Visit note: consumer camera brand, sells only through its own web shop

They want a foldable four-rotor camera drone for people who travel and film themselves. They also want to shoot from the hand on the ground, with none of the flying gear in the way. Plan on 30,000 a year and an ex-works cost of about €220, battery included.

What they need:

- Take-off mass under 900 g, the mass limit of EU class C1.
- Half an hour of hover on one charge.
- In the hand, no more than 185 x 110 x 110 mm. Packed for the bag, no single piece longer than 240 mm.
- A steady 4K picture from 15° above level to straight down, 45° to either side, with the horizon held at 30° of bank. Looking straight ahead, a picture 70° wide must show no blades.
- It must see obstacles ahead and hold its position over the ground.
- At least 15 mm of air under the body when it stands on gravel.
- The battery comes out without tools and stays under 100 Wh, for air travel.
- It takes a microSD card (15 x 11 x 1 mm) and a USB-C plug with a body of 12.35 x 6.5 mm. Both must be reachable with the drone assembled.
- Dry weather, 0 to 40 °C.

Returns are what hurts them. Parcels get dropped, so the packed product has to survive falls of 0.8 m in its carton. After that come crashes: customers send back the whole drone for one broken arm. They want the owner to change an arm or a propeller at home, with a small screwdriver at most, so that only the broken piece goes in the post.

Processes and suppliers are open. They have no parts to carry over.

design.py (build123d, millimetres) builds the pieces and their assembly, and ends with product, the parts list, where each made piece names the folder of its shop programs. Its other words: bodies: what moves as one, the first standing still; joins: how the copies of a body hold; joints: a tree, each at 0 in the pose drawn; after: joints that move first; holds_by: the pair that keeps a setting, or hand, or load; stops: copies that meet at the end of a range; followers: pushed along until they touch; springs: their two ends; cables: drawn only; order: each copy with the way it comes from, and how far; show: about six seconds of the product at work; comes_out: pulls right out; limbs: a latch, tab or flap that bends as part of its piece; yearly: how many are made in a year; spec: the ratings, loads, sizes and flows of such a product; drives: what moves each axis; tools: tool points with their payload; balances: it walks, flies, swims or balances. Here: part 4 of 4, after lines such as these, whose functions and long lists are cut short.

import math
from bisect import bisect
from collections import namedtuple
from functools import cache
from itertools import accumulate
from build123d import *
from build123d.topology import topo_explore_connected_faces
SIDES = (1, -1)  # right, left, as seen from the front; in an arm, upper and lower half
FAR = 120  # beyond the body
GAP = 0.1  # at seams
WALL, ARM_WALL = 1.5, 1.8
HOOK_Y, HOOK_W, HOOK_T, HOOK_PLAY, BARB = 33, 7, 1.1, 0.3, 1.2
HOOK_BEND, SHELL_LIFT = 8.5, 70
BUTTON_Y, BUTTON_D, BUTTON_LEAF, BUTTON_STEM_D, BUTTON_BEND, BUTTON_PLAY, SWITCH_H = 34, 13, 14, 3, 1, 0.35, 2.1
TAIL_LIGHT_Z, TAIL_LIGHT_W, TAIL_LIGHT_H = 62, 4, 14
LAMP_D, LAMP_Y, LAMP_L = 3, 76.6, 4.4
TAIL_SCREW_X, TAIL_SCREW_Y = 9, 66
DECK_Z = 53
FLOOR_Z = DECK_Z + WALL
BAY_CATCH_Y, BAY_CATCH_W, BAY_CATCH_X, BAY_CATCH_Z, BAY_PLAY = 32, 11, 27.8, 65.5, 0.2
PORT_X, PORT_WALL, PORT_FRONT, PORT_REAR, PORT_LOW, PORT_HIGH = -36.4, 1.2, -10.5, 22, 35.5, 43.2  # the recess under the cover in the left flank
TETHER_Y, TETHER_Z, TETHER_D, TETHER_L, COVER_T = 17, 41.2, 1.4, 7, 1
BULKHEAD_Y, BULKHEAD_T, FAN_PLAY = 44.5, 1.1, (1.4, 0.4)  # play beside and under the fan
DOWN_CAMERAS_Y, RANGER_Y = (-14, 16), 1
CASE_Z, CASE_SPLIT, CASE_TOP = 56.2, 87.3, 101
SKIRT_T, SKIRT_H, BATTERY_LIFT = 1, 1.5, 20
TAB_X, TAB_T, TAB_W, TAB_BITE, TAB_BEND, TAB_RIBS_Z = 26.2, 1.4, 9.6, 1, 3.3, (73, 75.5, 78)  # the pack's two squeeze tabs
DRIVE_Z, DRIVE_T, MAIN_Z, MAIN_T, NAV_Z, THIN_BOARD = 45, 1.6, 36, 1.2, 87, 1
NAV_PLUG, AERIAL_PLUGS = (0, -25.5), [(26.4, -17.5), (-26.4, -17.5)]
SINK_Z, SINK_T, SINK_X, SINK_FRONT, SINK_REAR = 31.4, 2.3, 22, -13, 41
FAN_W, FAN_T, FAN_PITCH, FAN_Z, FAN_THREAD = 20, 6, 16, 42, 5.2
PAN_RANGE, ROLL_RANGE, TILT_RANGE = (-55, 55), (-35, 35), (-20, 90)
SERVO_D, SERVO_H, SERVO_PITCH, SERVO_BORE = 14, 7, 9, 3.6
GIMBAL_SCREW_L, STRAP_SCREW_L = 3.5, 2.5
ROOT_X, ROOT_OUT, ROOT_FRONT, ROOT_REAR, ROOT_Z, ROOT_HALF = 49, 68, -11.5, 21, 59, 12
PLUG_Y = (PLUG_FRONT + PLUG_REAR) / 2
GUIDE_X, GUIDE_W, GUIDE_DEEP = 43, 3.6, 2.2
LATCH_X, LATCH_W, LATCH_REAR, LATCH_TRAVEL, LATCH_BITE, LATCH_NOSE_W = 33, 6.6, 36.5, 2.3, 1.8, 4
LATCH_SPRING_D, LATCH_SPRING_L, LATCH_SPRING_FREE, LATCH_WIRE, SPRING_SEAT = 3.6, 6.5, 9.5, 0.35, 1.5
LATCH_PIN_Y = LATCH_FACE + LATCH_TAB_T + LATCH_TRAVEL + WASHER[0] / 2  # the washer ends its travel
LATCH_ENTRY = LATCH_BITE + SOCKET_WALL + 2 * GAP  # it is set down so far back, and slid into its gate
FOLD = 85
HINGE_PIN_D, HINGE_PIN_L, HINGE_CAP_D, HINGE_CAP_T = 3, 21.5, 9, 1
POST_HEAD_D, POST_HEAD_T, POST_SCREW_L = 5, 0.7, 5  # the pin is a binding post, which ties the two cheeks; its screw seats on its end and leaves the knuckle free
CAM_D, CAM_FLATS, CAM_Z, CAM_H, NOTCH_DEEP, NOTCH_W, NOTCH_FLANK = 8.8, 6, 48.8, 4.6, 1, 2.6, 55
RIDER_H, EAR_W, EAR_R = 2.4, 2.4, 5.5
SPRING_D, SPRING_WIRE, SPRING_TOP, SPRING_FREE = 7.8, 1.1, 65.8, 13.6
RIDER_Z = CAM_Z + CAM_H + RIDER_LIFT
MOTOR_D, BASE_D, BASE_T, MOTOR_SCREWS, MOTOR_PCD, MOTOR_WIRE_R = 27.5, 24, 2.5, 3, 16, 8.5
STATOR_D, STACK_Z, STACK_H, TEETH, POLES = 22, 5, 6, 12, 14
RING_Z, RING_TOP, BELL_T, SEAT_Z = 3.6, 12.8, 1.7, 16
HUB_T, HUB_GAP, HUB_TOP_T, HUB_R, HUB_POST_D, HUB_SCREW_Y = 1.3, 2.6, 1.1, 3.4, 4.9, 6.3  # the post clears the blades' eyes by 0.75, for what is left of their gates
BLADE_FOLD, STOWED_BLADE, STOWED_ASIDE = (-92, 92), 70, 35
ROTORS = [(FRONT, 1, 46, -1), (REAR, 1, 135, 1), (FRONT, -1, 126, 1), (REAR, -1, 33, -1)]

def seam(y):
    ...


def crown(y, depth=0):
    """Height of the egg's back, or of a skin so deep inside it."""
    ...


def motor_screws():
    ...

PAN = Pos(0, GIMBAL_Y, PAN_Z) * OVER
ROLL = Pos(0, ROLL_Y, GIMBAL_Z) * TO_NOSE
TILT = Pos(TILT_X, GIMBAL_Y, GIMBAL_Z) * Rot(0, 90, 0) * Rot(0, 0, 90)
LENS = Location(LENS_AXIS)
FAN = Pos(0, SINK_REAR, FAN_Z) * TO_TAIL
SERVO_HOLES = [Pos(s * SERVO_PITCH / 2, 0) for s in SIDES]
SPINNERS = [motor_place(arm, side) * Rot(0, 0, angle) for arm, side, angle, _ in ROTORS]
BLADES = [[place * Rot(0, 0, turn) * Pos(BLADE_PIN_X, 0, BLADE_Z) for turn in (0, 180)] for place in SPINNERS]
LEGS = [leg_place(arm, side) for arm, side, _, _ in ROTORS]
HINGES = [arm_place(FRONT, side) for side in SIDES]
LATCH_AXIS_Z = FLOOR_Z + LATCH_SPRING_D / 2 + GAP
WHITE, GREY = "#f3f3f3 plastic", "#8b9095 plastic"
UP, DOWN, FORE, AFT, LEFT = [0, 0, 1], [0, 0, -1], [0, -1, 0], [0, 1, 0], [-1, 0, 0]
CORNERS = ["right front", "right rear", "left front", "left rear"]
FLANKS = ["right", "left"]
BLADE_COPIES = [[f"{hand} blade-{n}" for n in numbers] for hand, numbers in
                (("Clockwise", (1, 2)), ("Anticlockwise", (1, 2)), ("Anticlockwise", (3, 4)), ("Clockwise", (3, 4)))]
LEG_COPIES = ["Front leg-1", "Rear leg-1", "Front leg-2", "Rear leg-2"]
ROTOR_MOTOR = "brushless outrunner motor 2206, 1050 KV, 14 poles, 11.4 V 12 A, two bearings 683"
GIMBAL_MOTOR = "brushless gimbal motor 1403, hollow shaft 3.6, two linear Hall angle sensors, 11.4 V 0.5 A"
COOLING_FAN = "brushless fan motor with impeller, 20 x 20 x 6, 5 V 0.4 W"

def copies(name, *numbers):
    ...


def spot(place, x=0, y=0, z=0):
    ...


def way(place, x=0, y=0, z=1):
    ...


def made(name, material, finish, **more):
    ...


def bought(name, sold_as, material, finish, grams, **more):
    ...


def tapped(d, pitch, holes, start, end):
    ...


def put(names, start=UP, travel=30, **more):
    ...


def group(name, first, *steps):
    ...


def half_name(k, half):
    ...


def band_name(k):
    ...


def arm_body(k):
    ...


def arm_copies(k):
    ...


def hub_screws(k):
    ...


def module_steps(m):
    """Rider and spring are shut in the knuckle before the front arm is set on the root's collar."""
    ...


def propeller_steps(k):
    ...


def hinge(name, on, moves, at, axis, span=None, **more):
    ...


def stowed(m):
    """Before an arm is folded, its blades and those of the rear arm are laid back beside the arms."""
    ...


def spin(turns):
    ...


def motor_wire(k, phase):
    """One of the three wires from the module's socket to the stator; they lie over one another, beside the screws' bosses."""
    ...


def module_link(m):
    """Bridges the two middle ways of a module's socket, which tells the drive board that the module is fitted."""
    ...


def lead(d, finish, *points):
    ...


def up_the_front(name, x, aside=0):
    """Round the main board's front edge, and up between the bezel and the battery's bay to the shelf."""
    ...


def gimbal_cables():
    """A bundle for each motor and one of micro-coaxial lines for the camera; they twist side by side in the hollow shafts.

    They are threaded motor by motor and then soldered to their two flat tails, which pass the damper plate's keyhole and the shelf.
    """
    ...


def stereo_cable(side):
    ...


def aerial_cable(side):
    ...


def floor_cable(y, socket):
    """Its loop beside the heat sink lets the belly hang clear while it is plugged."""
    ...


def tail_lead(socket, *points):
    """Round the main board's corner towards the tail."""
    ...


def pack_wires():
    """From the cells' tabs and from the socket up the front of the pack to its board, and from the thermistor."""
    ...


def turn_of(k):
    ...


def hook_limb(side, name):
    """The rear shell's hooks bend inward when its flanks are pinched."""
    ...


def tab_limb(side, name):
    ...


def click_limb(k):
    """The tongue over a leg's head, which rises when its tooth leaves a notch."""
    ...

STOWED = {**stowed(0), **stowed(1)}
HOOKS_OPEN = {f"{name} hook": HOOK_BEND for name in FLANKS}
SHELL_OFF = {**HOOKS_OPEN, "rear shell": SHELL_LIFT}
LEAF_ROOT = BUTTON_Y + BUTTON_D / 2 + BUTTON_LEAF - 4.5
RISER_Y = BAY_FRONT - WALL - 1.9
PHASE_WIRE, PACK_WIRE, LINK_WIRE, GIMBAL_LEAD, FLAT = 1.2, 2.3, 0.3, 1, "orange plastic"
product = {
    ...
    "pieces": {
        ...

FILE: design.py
        **made("Heat sink", "aluminium A380", "aluminium", threads=[{"male": False, "d": 2, "pitch": 0.4, "from": [s * FAN_PITCH / 2, SINK_REAR, FAN_Z - FAN_PITCH / 2],
                                                                    "to": [s * FAN_PITCH / 2, SINK_REAR - FAN_THREAD, FAN_Z - FAN_PITCH / 2]} for s in SIDES]),
        **made("Damper", "silicone", "dark grey rubber"), **made("Damper plate", "aluminium 5052-H32", "black anodised"),
        **made("Pan arm", "aluminium A380", "#1f2022 paint"), **made("Roll yoke", "aluminium A380", "#77787a paint"),
        **made("Camera housing", "aluminium A380", "#58575a paint"), **made("Camera back", "aluminium A380", "#58575a paint"),
        **made("Lens ring", "aluminium 6061-T6", "aluminium"), **made("Cable strap", "stainless steel 304", "stainless steel"),
        **{name: piece for k in range(4) for half in ("top", "bottom") for name, piece in made(half_name(k, half)[:-2], "PA6-GF30", GREY).items()},
        **made("Hinge cam", "stainless steel 420", "stainless steel"), **made("Hinge rider", "stainless steel 420", "stainless steel"),
        **made("Hinge spring", "spring steel", "steel"), **made("Hinge cap", "PA6-GF30", GREY),
        **made("Front leg", "PA6-GF30", GREY), **made("Rear leg", "PA6-GF30", GREY),
        **made("Hub", "PA6-GF30", WHITE), **made("Hub top", "PA6-GF30", WHITE),
        **made("Clockwise blade", "PA6-GF30", WHITE), **made("Anticlockwise blade", "PA6-GF30", WHITE),
        **{name: piece for k in range(4) for name, piece in
           bought(band_name(k)[:-2], "self-adhesive chrome foil tape, 5 mm wide", "PET", "chrome", 0.05, flexible=True).items()},
        **bought("Motor base", ROTOR_MOTOR, "aluminium", "black anodised", 3, threads=tapped(2, 0.4, motor_screws(), 0, BASE_T)),
        **bought("Motor stator", ROTOR_MOTOR, "copper on silicon steel", "copper", 16),
        **bought("Motor bearing", ROTOR_MOTOR, "bearing steel", "stainless steel", 0.5),
        **bought("Motor ring", ROTOR_MOTOR, "steel and neodymium magnets", "#4b4b4d paint", 10.5),
        **bought("Motor bell", ROTOR_MOTOR, "aluminium on a steel shaft", "polished aluminium", 3.5,
                 threads=tapped(2, 0.4, [Pos(0, s * HUB_SCREW_Y) for s in SIDES], SEAT_Z, RING_TOP)),
        **bought("Gimbal stator", GIMBAL_MOTOR, "aluminium, copper and steel", "dark grey anodised", 2.6, threads=tapped(1.6, 0.35, SERVO_HOLES, 0, 2.1)),
        **bought("Gimbal rotor", GIMBAL_MOTOR, "aluminium and magnets", "grey anodised", 2.2, threads=tapped(1.6, 0.35, SERVO_HOLES, SERVO_H, 4.85)),
        **bought("Fan frame", COOLING_FAN, "pbt, glass-filled", "black plastic", 1.8), **bought("Fan rotor", COOLING_FAN, "pbt, glass-filled", "black plastic", 1),
        **bought("Cell", "lithium polymer pouch cell 954663, 3.8 V, 3800 mAh, 15 C", "lithium polymer in foil", "aluminium", 66),
        **bought("Cell thermistor", "self-adhesive film thermistor NTC 10k, 4 x 10, with leads", "polyimide", "orange plastic", 0.05),
        **bought("Battery socket", "blade connector socket with screw ears, 8 ways, 20 A a blade, keyed", "PA6-GF30 V0 and copper alloy", "black plastic", 2.1),
        **bought("Battery header", "blade connector header, 8 ways, 20 A a blade, keyed", "PA6-GF30 V0 and copper alloy", "black plastic", 2.8),
        **bought("Module socket", "floating blade connector socket, 8 ways, 15 A a blade, keyed", "PA6-GF30 V0 and copper alloy", "black plastic", 1.8),
        **bought("Module header", "blade connector header, 8 ways, 15 A a blade, keyed", "PA6-GF30 V0 and copper alloy", "black plastic", 2.2),
        **bought("Link header", "board-to-board blade header, 8 ways, 3 A a blade, stacks 7.8", "PA6-GF30 V0 and copper alloy", "black plastic", 0.5),
        **bought("Link socket", "board-to-board blade socket, 8 ways, 3 A a blade, stacks 7.8", "PA6-GF30 V0 and copper alloy", "black plastic", 1.2),
        **bought("Card socket", "push-push microSD socket, surface mount, 15.2 x 14 x 1.9", "stainless steel and plastic", "stainless steel", 0.6),
        **bought("USB socket", "USB-C receptacle, surface mount, 7.4 x 8.94, middle 1.7 over the board", "stainless steel and plastic", "stainless steel", 0.6),
        **bought("Grommet", "anti-vibration grommet for flight controllers, 5 x 4.2, 40 Shore A", "silicone", "blue rubber", 0.07),
        **bought("Processor", "vision processor with memory and regulators in one package, BGA 15 x 15, 3.3 V 3 W", "epoxy and silicon", "black plastic", 0.7),
        **bought("Thermal pad", "self-adhesive thermal gap pad 14 x 14 x 1, 5 W/mK", "silicone", "blue rubber", 0.3),
        **bought("Spacer", "round spacer M2 x 7.8, bore 2.2, outside 4, nylon", "PA6", "white plastic", 0.08),
        **bought("Patch antenna", "ceramic GNSS patch antenna 25 x 25 x 4", "ceramic", "#c9a27c plastic", 9.5),
        **bought("Radio antenna", "self-adhesive 2.4 GHz strip antenna with coaxial lead", "polyimide", "black plastic", 0.04),
        **bought("Forward camera", "VGA global-shutter camera module, 3.3 V 0.15 W, with flat cable", "plastic and glass", "black plastic", 0.8),
        **bought("Downward camera", "VGA global-shutter camera module, wide angle, 3.3 V 0.15 W, with flat cable", "plastic and glass", "black plastic", 0.8),
        **bought("Range sensor", "time-of-flight range sensor module, 3.3 V 0.1 W, with flat cable", "plastic and glass", "black plastic", 0.8),
        **bought("Camera module", "4K camera module, 1/2.8 inch, f/1.8, with inertial sensor, 3.3 V 0.6 W", "plastic and glass", "black plastic", 7),
        **bought("Tail lamp", "LED 3 mm, red, 2 V 5 mA, with leads and plug", "epoxy", "red plastic", 0.1),
        **bought("Lens glass", "coated cover glass 17 x 0.7", "glass", "clear", 0.4),
        **bought("Gimbal screw", "spectacle screw M1.6 x 3.5, head 2.5, cross recess, stainless, with locking patch", "stainless steel 304", "stainless steel", 0.07,
                 threads=[{"male": True, "d": 1.6, "pitch": 0.35, "from": [0, 0, 0], "to": [0, 0, -GIMBAL_SCREW_L]}]),
        **bought("Leg pin", "knurled hinge pin 2 x 16, stainless", "stainless steel 304", "stainless steel", 0.4),
        **bought("Cable sleeve", "slit silicone tube 4.5 x 3.5, cut 1.5 long", "silicone", "black rubber", 0.01),
        **bought("Camera sleeve", "slit silicone tube 4.5 x 3.5, cut 3 long", "silicone", "black rubber", 0.02),
        **bought("Hinge pin", "binding post 3 x 21.5, head 5, knurled neck 3.1 x 1.2, tapped M2, stainless", "stainless steel 304", "stainless steel", 1.1,
                 threads=tapped(2, 0.4, [Pos(0, 0, -HINGE_PIN_L)], 0, POST_SCREW_L + 1)),
        **bought("Hinge screw", "wafer-head screw M2 x 5, head 5, cross recess, stainless, with locking patch", "stainless steel 304", "stainless steel", 0.2,
                 threads=[{"male": True, "d": 2, "pitch": 0.4, "from": [0, 0, 0], "to": [0, 0, -POST_SCREW_L]}]),
        "Latch washer": {"bought": "ISO7089 M2"}, "Arm screw": {"bought": "TAPPING 1.7x6"},
        "Screw": {"bought": "TAPPING 1.7x6"}, "Short screw": {"bought": "TAPPING 1.7x4.5"}, "Nose screw": {"bought": "TAPPING 1.7x10"},
        "Stack screw": {"bought": "TAPPING 2x22"}, "Strap screw": {"bought": "TAPPING 1.4x2.5"},
        "Motor screw": {"bought": "ISO7045 M2x4"}, "Fan screw": {"bought": "ISO7045 M2x10"},  # both go in with thread locker
        "Blade rivet": {"bought": "RIVET 2x5"},
    },
    "bodies": {
        "body": ["Frame-1"],
        "fan": ["Fan rotor-1"],
        "rear shell": ["Rear shell-1", "Light guide-1", "Power button-1"],
        "battery": ["Battery tray-1", "Battery lid-1", *copies("Cell", 1, 2, 3), "Cell thermistor-1", "Battery board-1", "Battery socket-1", *copies("Short screw", 1, 2, 3, 4, 5)],
        "port cover": ["Port cover-1"],
        "pan arm": ["Gimbal rotor-1", "Pan arm-1", "Gimbal stator-2", *copies("Gimbal screw", 3, 4, 7, 8), *copies("Cable sleeve", 2, 3)],
        "roll yoke": ["Gimbal rotor-2", "Roll yoke-1", "Gimbal stator-3", *copies("Gimbal screw", 5, 6, 9, 10), *copies("Cable sleeve", 4, 5)],
        "camera": ["Gimbal rotor-3", "Camera housing-1", "Camera back-1", "Lens ring-1", "Lens glass-1", "Camera module-1", "Cable strap-1", *copies("Strap screw", 1, 2),
                   "Camera sleeve-1"],
        **{f"{name} latch": [f"Latch-{m + 1}"] for m, name in enumerate(FLANKS)},
        **{f"{name} module": [*arm_copies(2 * m + 1), *(f"{piece}-{m + 1}" for piece in ("Module socket", "Hinge cam", "Hinge pin", "Hinge screw", "Hinge cap"))]
           for m, name in enumerate(FLANKS)},
        **{f"{name} front arm": [*arm_copies(2 * m), f"Hinge spring-{m + 1}"] for m, name in enumerate(FLANKS)},
        **{f"{name} rider": [f"Hinge rider-{m + 1}"] for m, name in enumerate(FLANKS)},
        **{f"{name} leg": [LEG_COPIES[k]] for k, name in enumerate(CORNERS)},
        **{f"{name} rotor": [*(f"{piece}-{k + 1}" for piece in ("Motor bell", "Motor ring", "Hub", "Hub top")), *hub_screws(k), *copies("Blade rivet", 2 * k + 1, 2 * k + 2)]
           for k, name in enumerate(CORNERS)},
        **{f"{name} blade {n + 1}": [BLADE_COPIES[k][n]] for k, name in enumerate(CORNERS) for n in range(2)},
    },
    "joins": [
        ["Battery lid-1", "Battery tray-1", "weld"],
        ["Light guide-1", "Rear shell-1", "glue"], ["Power button-1", "Rear shell-1", "glue"], ["Tail light-1", "Tail cap-1", "glue"],
        ["Tail lamp-1", "Tail light-1", "glue"],
        ["Right side light-1", "Belly-1", "glue"], ["Left side light-1", "Belly-1", "glue"],
        ["Cell-1", "Battery tray-1", "glue"], ["Cell-2", "Cell-1", "glue"], ["Cell-3", "Cell-2", "glue"], ["Cell thermistor-1", "Cell-3", "glue"],
        *([name, "Drive board-1", "solder"] for name in ("Battery header-1", *copies("Module header", 1, 2), "Link header-1")),
        *([name, "Main board-1", "solder"] for name in ("Processor-1", "Link socket-1", "Card socket-1", "USB socket-1")),
        ["Thermal pad-1", "Processor-1", "glue"], ["Patch antenna-1", "Navigation board-1", "solder"],
        *([name, "Frame-1", "glue"] for name in copies("Radio antenna", 1, 2)),
        *([name, "Bezel-1", "glue"] for name in copies("Forward camera", 1, 2)),
        *([name, "Belly-1", "glue"] for name in (*copies("Downward camera", 1, 2), "Range sensor-1")),
        *([name, "Camera housing-1", "glue"] for name in ("Gimbal rotor-3", "Camera back-1", "Lens ring-1", "Camera module-1", "Camera sleeve-1")),
        ["Lens glass-1", "Lens ring-1", "glue"],
        *([f"Cable sleeve-{n}", name, "glue"] for n, name in enumerate(("Damper plate-1", *2 * ["Pan arm-1"], *2 * ["Roll yoke-1"]), 1)),
        *([band_name(k), half_name(k, "top"), "glue"] for k in range(4)),
        *([f"Leg pin-{k + 1}", half_name(k, "bottom"), "press"] for k in range(4)),
        *([f"Hinge pin-{m + 1}", half_name(2 * m + 1, "top"), "press"] for m in range(2)),
        *([f"Hinge cap-{m + 1}", half_name(2 * m + 1, "top"), "glue"] for m in range(2)),
    ],
    "joints": [
        hinge("pan", "body", "pan arm", spot(PAN), UP, PAN_RANGE),
        hinge("roll", "pan arm", "roll yoke", spot(ROLL), AFT, ROLL_RANGE),
        hinge("tilt", "roll yoke", "camera", spot(TILT), [1, 0, 0], TILT_RANGE),
        hinge("fan", "body", "fan", spot(FAN), AFT),
        {"name": "rear shell", "type": "slide", "on": "body", "moves": "rear shell", "at": [0, HOOK_Y, seam(HOOK_Y)], "axis": UP, "range": [0, SHELL_LIFT],
         "comes_out": True, "after": HOOKS_OPEN, "holds_by": "hand"},  # its hooks catch in the louvres until its flanks are pinched and it is lifted off
        {"name": "battery", "type": "slide", "on": "body", "moves": "battery", "at": [0, BAY_CATCH_Y, BAY_CATCH_Z], "axis": UP, "range": [0, BATTERY_LIFT],
         "comes_out": True, "after": {**SHELL_OFF, **{f"{name} tab": TAB_BEND for name in FLANKS}},
         "holds_by": "hand"},  # its tabs catch under the bay's bars until they are squeezed and it is lifted out by them
        {"name": "port cover", "type": "slide", "on": "body", "moves": "port cover", "at": [PORT_X, TETHER_Y, TETHER_Z], "axis": LEFT, "range": [0, TETHER_L],
         "holds_by": ["Port cover-1", "Belly-1"]},
        *({"name": f"{name} latch", "type": "slide", "on": "body", "moves": f"{name} latch", "at": [s * LATCH_X, LATCH_PIN_Y, FLOOR_Z + 1], "axis": AFT,
           "range": [0, LATCH_TRAVEL]} for s, name in zip(SIDES, FLANKS)),
        *({"name": f"{name} module", "type": "slide", "on": "body", "moves": f"{name} module", "at": [SIDES[m] * GUIDE_X, PLUG_Y, ROOT_Z], "axis": UP, "range": [0, 20],
           "comes_out": True, "after": {**SHELL_OFF, f"{name} latch": LATCH_TRAVEL}, "holds_by": [f"Latch-{m + 1}", half_name(2 * m + 1, "bottom")]} for m, name in enumerate(FLANKS)),
        *(hinge(f"{name} fold", f"{name} module", f"{name} front arm", spot(HINGES[m], z=ROOT_Z), [0, 0, SIDES[m]], (0, FOLD), after=stowed(m),
                holds_by=[f"Hinge rider-{m + 1}", f"Hinge cam-{m + 1}"]) for m, name in enumerate(FLANKS)),
        *({"name": f"{name} rider", "type": "slide", "on": f"{name} front arm", "moves": f"{name} rider", "at": spot(HINGES[m], z=RIDER_Z), "axis": UP,
           "range": [0, NOTCH_DEEP + GAP]} for m, name in enumerate(FLANKS)),
        *(hinge(f"{name} leg", arm_body(k), f"{name} leg", spot(LEGS[k]), way(LEGS[k], 0, 1, 0), (0, 90 + ROTORS[k][0].splay),
                holds_by=[half_name(k, "bottom"), LEG_COPIES[k]], lifted=True) for k, name in enumerate(CORNERS)),
        *(hinge(f"{name} rotor", arm_body(k), f"{name} rotor", spot(SPINNERS[k], z=STACK_Z), turn_of(k)) for k, name in enumerate(CORNERS)),
        *(hinge(f"{name} blade {n + 1}", f"{name} rotor", f"{name} blade {n + 1}", spot(BLADES[k][n]), way(SPINNERS[k]), BLADE_FOLD, holds_by="load")
          for k, name in enumerate(CORNERS) for n in range(2)),
    ],
    "limbs": [
        *(limb(side, name) for limb in (hook_limb, tab_limb) for side, name in zip(SIDES, FLANKS)),
        *(click_limb(k) for k in range(4)),
        {"name": "power button", "of": "Power button-1", "box": [[-BUTTON_D, BUTTON_Y - BUTTON_D, CASE_SPLIT], [BUTTON_D, LEAF_ROOT, FAR]],
         "at": [0, LEAF_ROOT, crown(LEAF_ROOT, WALL + 1)], "axis": [1, 0, 0], "range": [0, BUTTON_BEND]},
    ],
    "stops": [
        *({"joint": f"{name} latch", "at": at, "between": [f"Latch-{m + 1}", other]} for m, name in enumerate(FLANKS)
          for at, other in ((0, half_name(2 * m + 1, "bottom")), (LATCH_TRAVEL, f"Latch washer-{m + 1}"))),
        *({"joint": name, "at": 0, "between": [copy, "Frame-1"]} for name, copy in (("rear shell", "Rear shell-1"), ("battery", "Battery tray-1"))),
        *({"joint": "port cover", "at": at, "between": ["Port cover-1", "Belly-1"]} for at in (0, TETHER_L)),
        *({"joint": f"{name} fold", "at": at, "between": [half_name(2 * m, "top"), half_name(2 * m + 1, "top")]} for m, name in enumerate(FLANKS) for at in (0, FOLD)),
        *({"joint": f"{name} leg", "at": at, "between": [LEG_COPIES[k], half_name(k, "bottom")]} for k, name in enumerate(CORNERS) for at in (0, 90 + ROTORS[k][0].splay)),
    ],
    "followers": [
        *({"joint": f"{name} rider", "between": [f"Hinge rider-{m + 1}", f"Hinge cam-{m + 1}"], "toward": -1} for m, name in enumerate(FLANKS)),
        *({"joint": f"{name} click", "between": [f"{name} click", LEG_COPIES[k]], "toward": -1} for k, name in enumerate(CORNERS)),
    ],
    "springs": [
        *({"copy": f"Latch spring-{m + 1}", "from": [f"{name} latch", [SIDES[m] * LATCH_X, LATCH_REAR, LATCH_AXIS_Z]],
           "to": ["body", [SIDES[m] * LATCH_X, LATCH_REAR + LATCH_SPRING_L, LATCH_AXIS_Z]]} for m, name in enumerate(FLANKS)),
        *({"copy": f"Hinge spring-{m + 1}", "from": [f"{name} rider", spot(HINGES[m], z=RIDER_Z + RIDER_H)], "to": [f"{name} front arm", spot(HINGES[m], z=SPRING_TOP)]}
          for m, name in enumerate(FLANKS)),
    ],

    "drives": [
        *({"joint": f"{name} rotor", "by": [f"Motor stator-{k + 1}", f"Motor ring-{k + 1}"], "rated": 0.06, "peak": 0.1, "speed": 54000} for k, name in enumerate(CORNERS)),
        *({"joint": name, "by": [f"Gimbal stator-{k + 1}", f"Gimbal rotor-{k + 1}"], "rated": 0.003, "peak": 0.006, "speed": 120} for k, name in enumerate(("pan", "roll", "tilt"))),
        {"joint": "fan", "by": ["Fan frame-1", "Fan rotor-1"], "rated": 0.00008, "peak": 0.00016, "speed": 72000},
    ],
    "tools": [{"on": "Lens glass-1", "at": spot(LENS), "payload_kg": 0}],
    "balances": True,
    # Rails: the pack gives 11.4 V, 8 A in hover and 46 A at most, through its 60 A fuse, its protection switches, AWG 14 wires and three 20 A blades a pole to the drive board.
    # Its button wakes its monitor, and opens its switches, which cuts every drive; its gauge answers on a bus of its own, through an isolator; its thermistor lies on the top cell.
    # The stacking connector takes 11.4 V, 1.5 A on to the main board, which makes 3.3 V, 2 A for the processor, cameras and navigation board, and 5 V, 1 A for the radio and the fan.
    # Rotor motors, 3 A in hover and 11 A peak each: a three-phase bridge with a shunt each on the drive board, through the module connectors and three AWG 22 PTFE wires; no encoders, braked electrically.
    # A wire link in each module grounds its "fitted" input on the drive board; the motors are armed only with both modules in.
    # Gimbal motors, 0.5 A each: three drivers on the main board, through a bundle of seven wires each, which also brings its two Hall signals to the controller.
    # Camera: two MIPI lanes to the processor and its inertial sensor's SPI to the controller, through the micro-coaxial bundle. Stereo and floor cameras: a flat cable each, with one lane and its own control bus.
    # Navigation board: a flat cable, on which the flight gyroscope has its own SPI. Range sensor: a flat cable. Fan and tail lamp: switched on the main board, a plug each. Card and USB-C sockets: on the main board, to the processor.
    "cables": [
        *(motor_wire(k, phase) for k in range(4) for phase in range(3)),
        *gimbal_cables(),
        *(stereo_cable(side) for side in SIDES), *(aerial_cable(side) for side in SIDES),
        *(floor_cable(y, socket) for y, socket in zip((*DOWN_CAMERAS_Y, RANGER_Y), ("front floor camera", "rear floor camera", "range sensor"))),
        lead(0.3, FLAT, *up_the_front("navigation", -7), (-6, RISER_Y, 76), (-1, RISER_Y, NAV_Z - 3), (0, NAV_PLUG[1] + 2, NAV_Z - 1)),
        tail_lead("fan", (16, SINK_REAR + 0.5, FAN_Z), (FAN_W / 2, SINK_REAR + 1.2, FAN_Z)),
        tail_lead("tail lamp", (-18, 39.2, 43), (-12.2, 40.4, 43.5), *((-FAN_W / 2 - FAN_PLAY[0] / 2, BULKHEAD_Y + dy, 44) for dy in (-1.5, 3, 7)),
                  (-3, TAIL_SCREW_Y - 3, 45), (0, TAIL_SCREW_Y + 5, DECK_Z - 3), (0, LAMP_Y - 3.5, TAIL_LIGHT_Z - 3), (0, LAMP_Y, TAIL_LIGHT_Z)),
        *pack_wires(),
        *(module_link(m) for m in range(2)),
    ],
    "order": [
        {"put": ["Frame-1"]},
        {"put": copies("Latch", 1, 2), "path": [[0, LATCH_ENTRY, 0], [0, 0, 40]]},
        put(copies("Latch spring", 1, 2), travel=40), put(copies("Latch washer", 1, 2)), put(copies("Screw", 7, 8)), put(copies("Radio antenna", 1, 2)),
        group("drive board", "Drive board-1", put(["Battery header-1", *copies("Module header", 1, 2)]), put("Link header-1", DOWN)), put("@drive board", DOWN),
        put(copies("Spacer", 1, 2, 3, 4), DOWN),
        group("main board", "Main board-1", put("Processor-1", DOWN), put("Thermal pad-1", DOWN), put(["Link socket-1", "Card socket-1", "USB socket-1"])), put("@main board", DOWN),
        group("cooler", "Heat sink-1", put(["Fan frame-1", "Fan rotor-1"], AFT), put(copies("Fan screw", 1, 2), AFT)), put("@cooler", DOWN),
        put(copies("Stack screw", 1, 2, 3, 4), DOWN, 40),
        put(copies("Damper", 1, 2, 3, 4)), put("Damper plate-1"),
        group("bezel", "Bezel-1", put(copies("Forward camera", 1, 2), AFT)), put("@bezel", FORE, 80),
        group("camera", "Camera housing-1", put("Camera module-1", AFT), put("Camera back-1", AFT), put("Lens ring-1", FORE), put("Lens glass-1", FORE),
              put("Camera sleeve-1", LEFT), put(["Gimbal stator-3", "Gimbal rotor-3"], LEFT)),
        group("gimbal", "Pan arm-1", put(["Gimbal stator-1", "Gimbal rotor-1"]), put(copies("Gimbal screw", 7, 8), DOWN), put("Cable sleeve-2", DOWN),
              put(["Gimbal stator-2", "Gimbal rotor-2"], FORE, 45), put(copies("Gimbal screw", 3, 4), AFT), put("Cable sleeve-3", AFT),
              put("Roll yoke-1", FORE, 45), put(copies("Gimbal screw", 9, 10), FORE, 45), put("Cable sleeve-4", FORE, 45),
              put("@camera", DOWN), put(copies("Gimbal screw", 5, 6), LEFT), put("Cable sleeve-5", LEFT), put("Cable strap-1", FORE), put(copies("Strap screw", 1, 2), FORE)),
        {"put": ["@gimbal"], "path": [[0, -1.5, -8], [0, -1.8, -4.2], [0, -60, 0]]},
        put(copies("Gimbal screw", 1, 2)), put("Cable sleeve-1"),
        group("navigation", "Navigation board-1", put("Patch antenna-1"), put(copies("Grommet", 1, 2, 3, 4))), put("@navigation"), put(copies("Nose screw", 4, 5, 6, 7)),
        group("tail", "Tail cap-1", put("Tail light-1", FORE, 45), put("Tail lamp-1", FORE, 45)), put("@tail", AFT, 45), put(copies("Screw", 5, 6)),
        # every lead is plugged under the main board now, and the belly's own three last
        group("belly", "Belly-1", put([*copies("Downward camera", 1, 2), "Range sensor-1"], travel=45), put("Right side light-1", LEFT, 15), put("Left side light-1", [1, 0, 0], 15)),
        {"put": ["@belly"], "path": [[0, 1.1, -6], [0, 0, -50]]},
        put(copies("Screw", 1, 2, 3, 4)), put("Port cover-1", LEFT, 25),
        put("Front shell-1", travel=50), put(copies("Nose screw", 1, 2, 3), DOWN, 50),
        group("battery lid", "Battery lid-1", put("Battery board-1", DOWN, 45), put(copies("Short screw", 1, 2, 3), DOWN, 45)),
        group("battery", "Battery tray-1", put("Battery socket-1", travel=40), put(copies("Short screw", 4, 5), travel=40),
              *(put(name, travel=40) for name in (*copies("Cell", 1, 2, 3), "Cell thermistor-1")), put("@battery lid")),
        put("@battery", travel=70),
        *module_steps(0), *module_steps(1),
        group("rear shell", "Rear shell-1", put(["Light guide-1", "Power button-1"], DOWN, 55)),
        put("@rear shell", travel=SHELL_LIFT),
        *(step for k in range(4) for step in propeller_steps(k)),
    ],
    "show": [
        {"move": {**spin(2), "tilt": 20}, "seconds": 0.9},
        {"move": {**spin(5), "pan": 50, "tilt": 45}, "seconds": 0.9, "steady": True},
        {"move": {**spin(9), "pan": -50, "roll": 20, "tilt": 0}, "seconds": 1.2, "steady": True},
        {"move": {**spin(12), "pan": 0, "roll": -20, "tilt": 90}, "seconds": 0.9, "steady": True},
        {"move": {**{joint: turns + STOWED.get(joint, 0) for joint, turns in spin(14).items()}, "roll": 0, "tilt": 0}, "seconds": 0.9},
        {"move": {joint: angle for joint, angle in STOWED.items() if "blade" in joint}, "seconds": 0.6},
        {"move": {**{f"{name} fold": FOLD for name in FLANKS}, **{f"{name} leg": 90 + ROTORS[k][0].splay for k, name in enumerate(CORNERS)}}, "seconds": 1},
    ],
    "spec": {"grams": 862, "volts": 11.4, "watts": 87, "run_hours": 0.5},
}
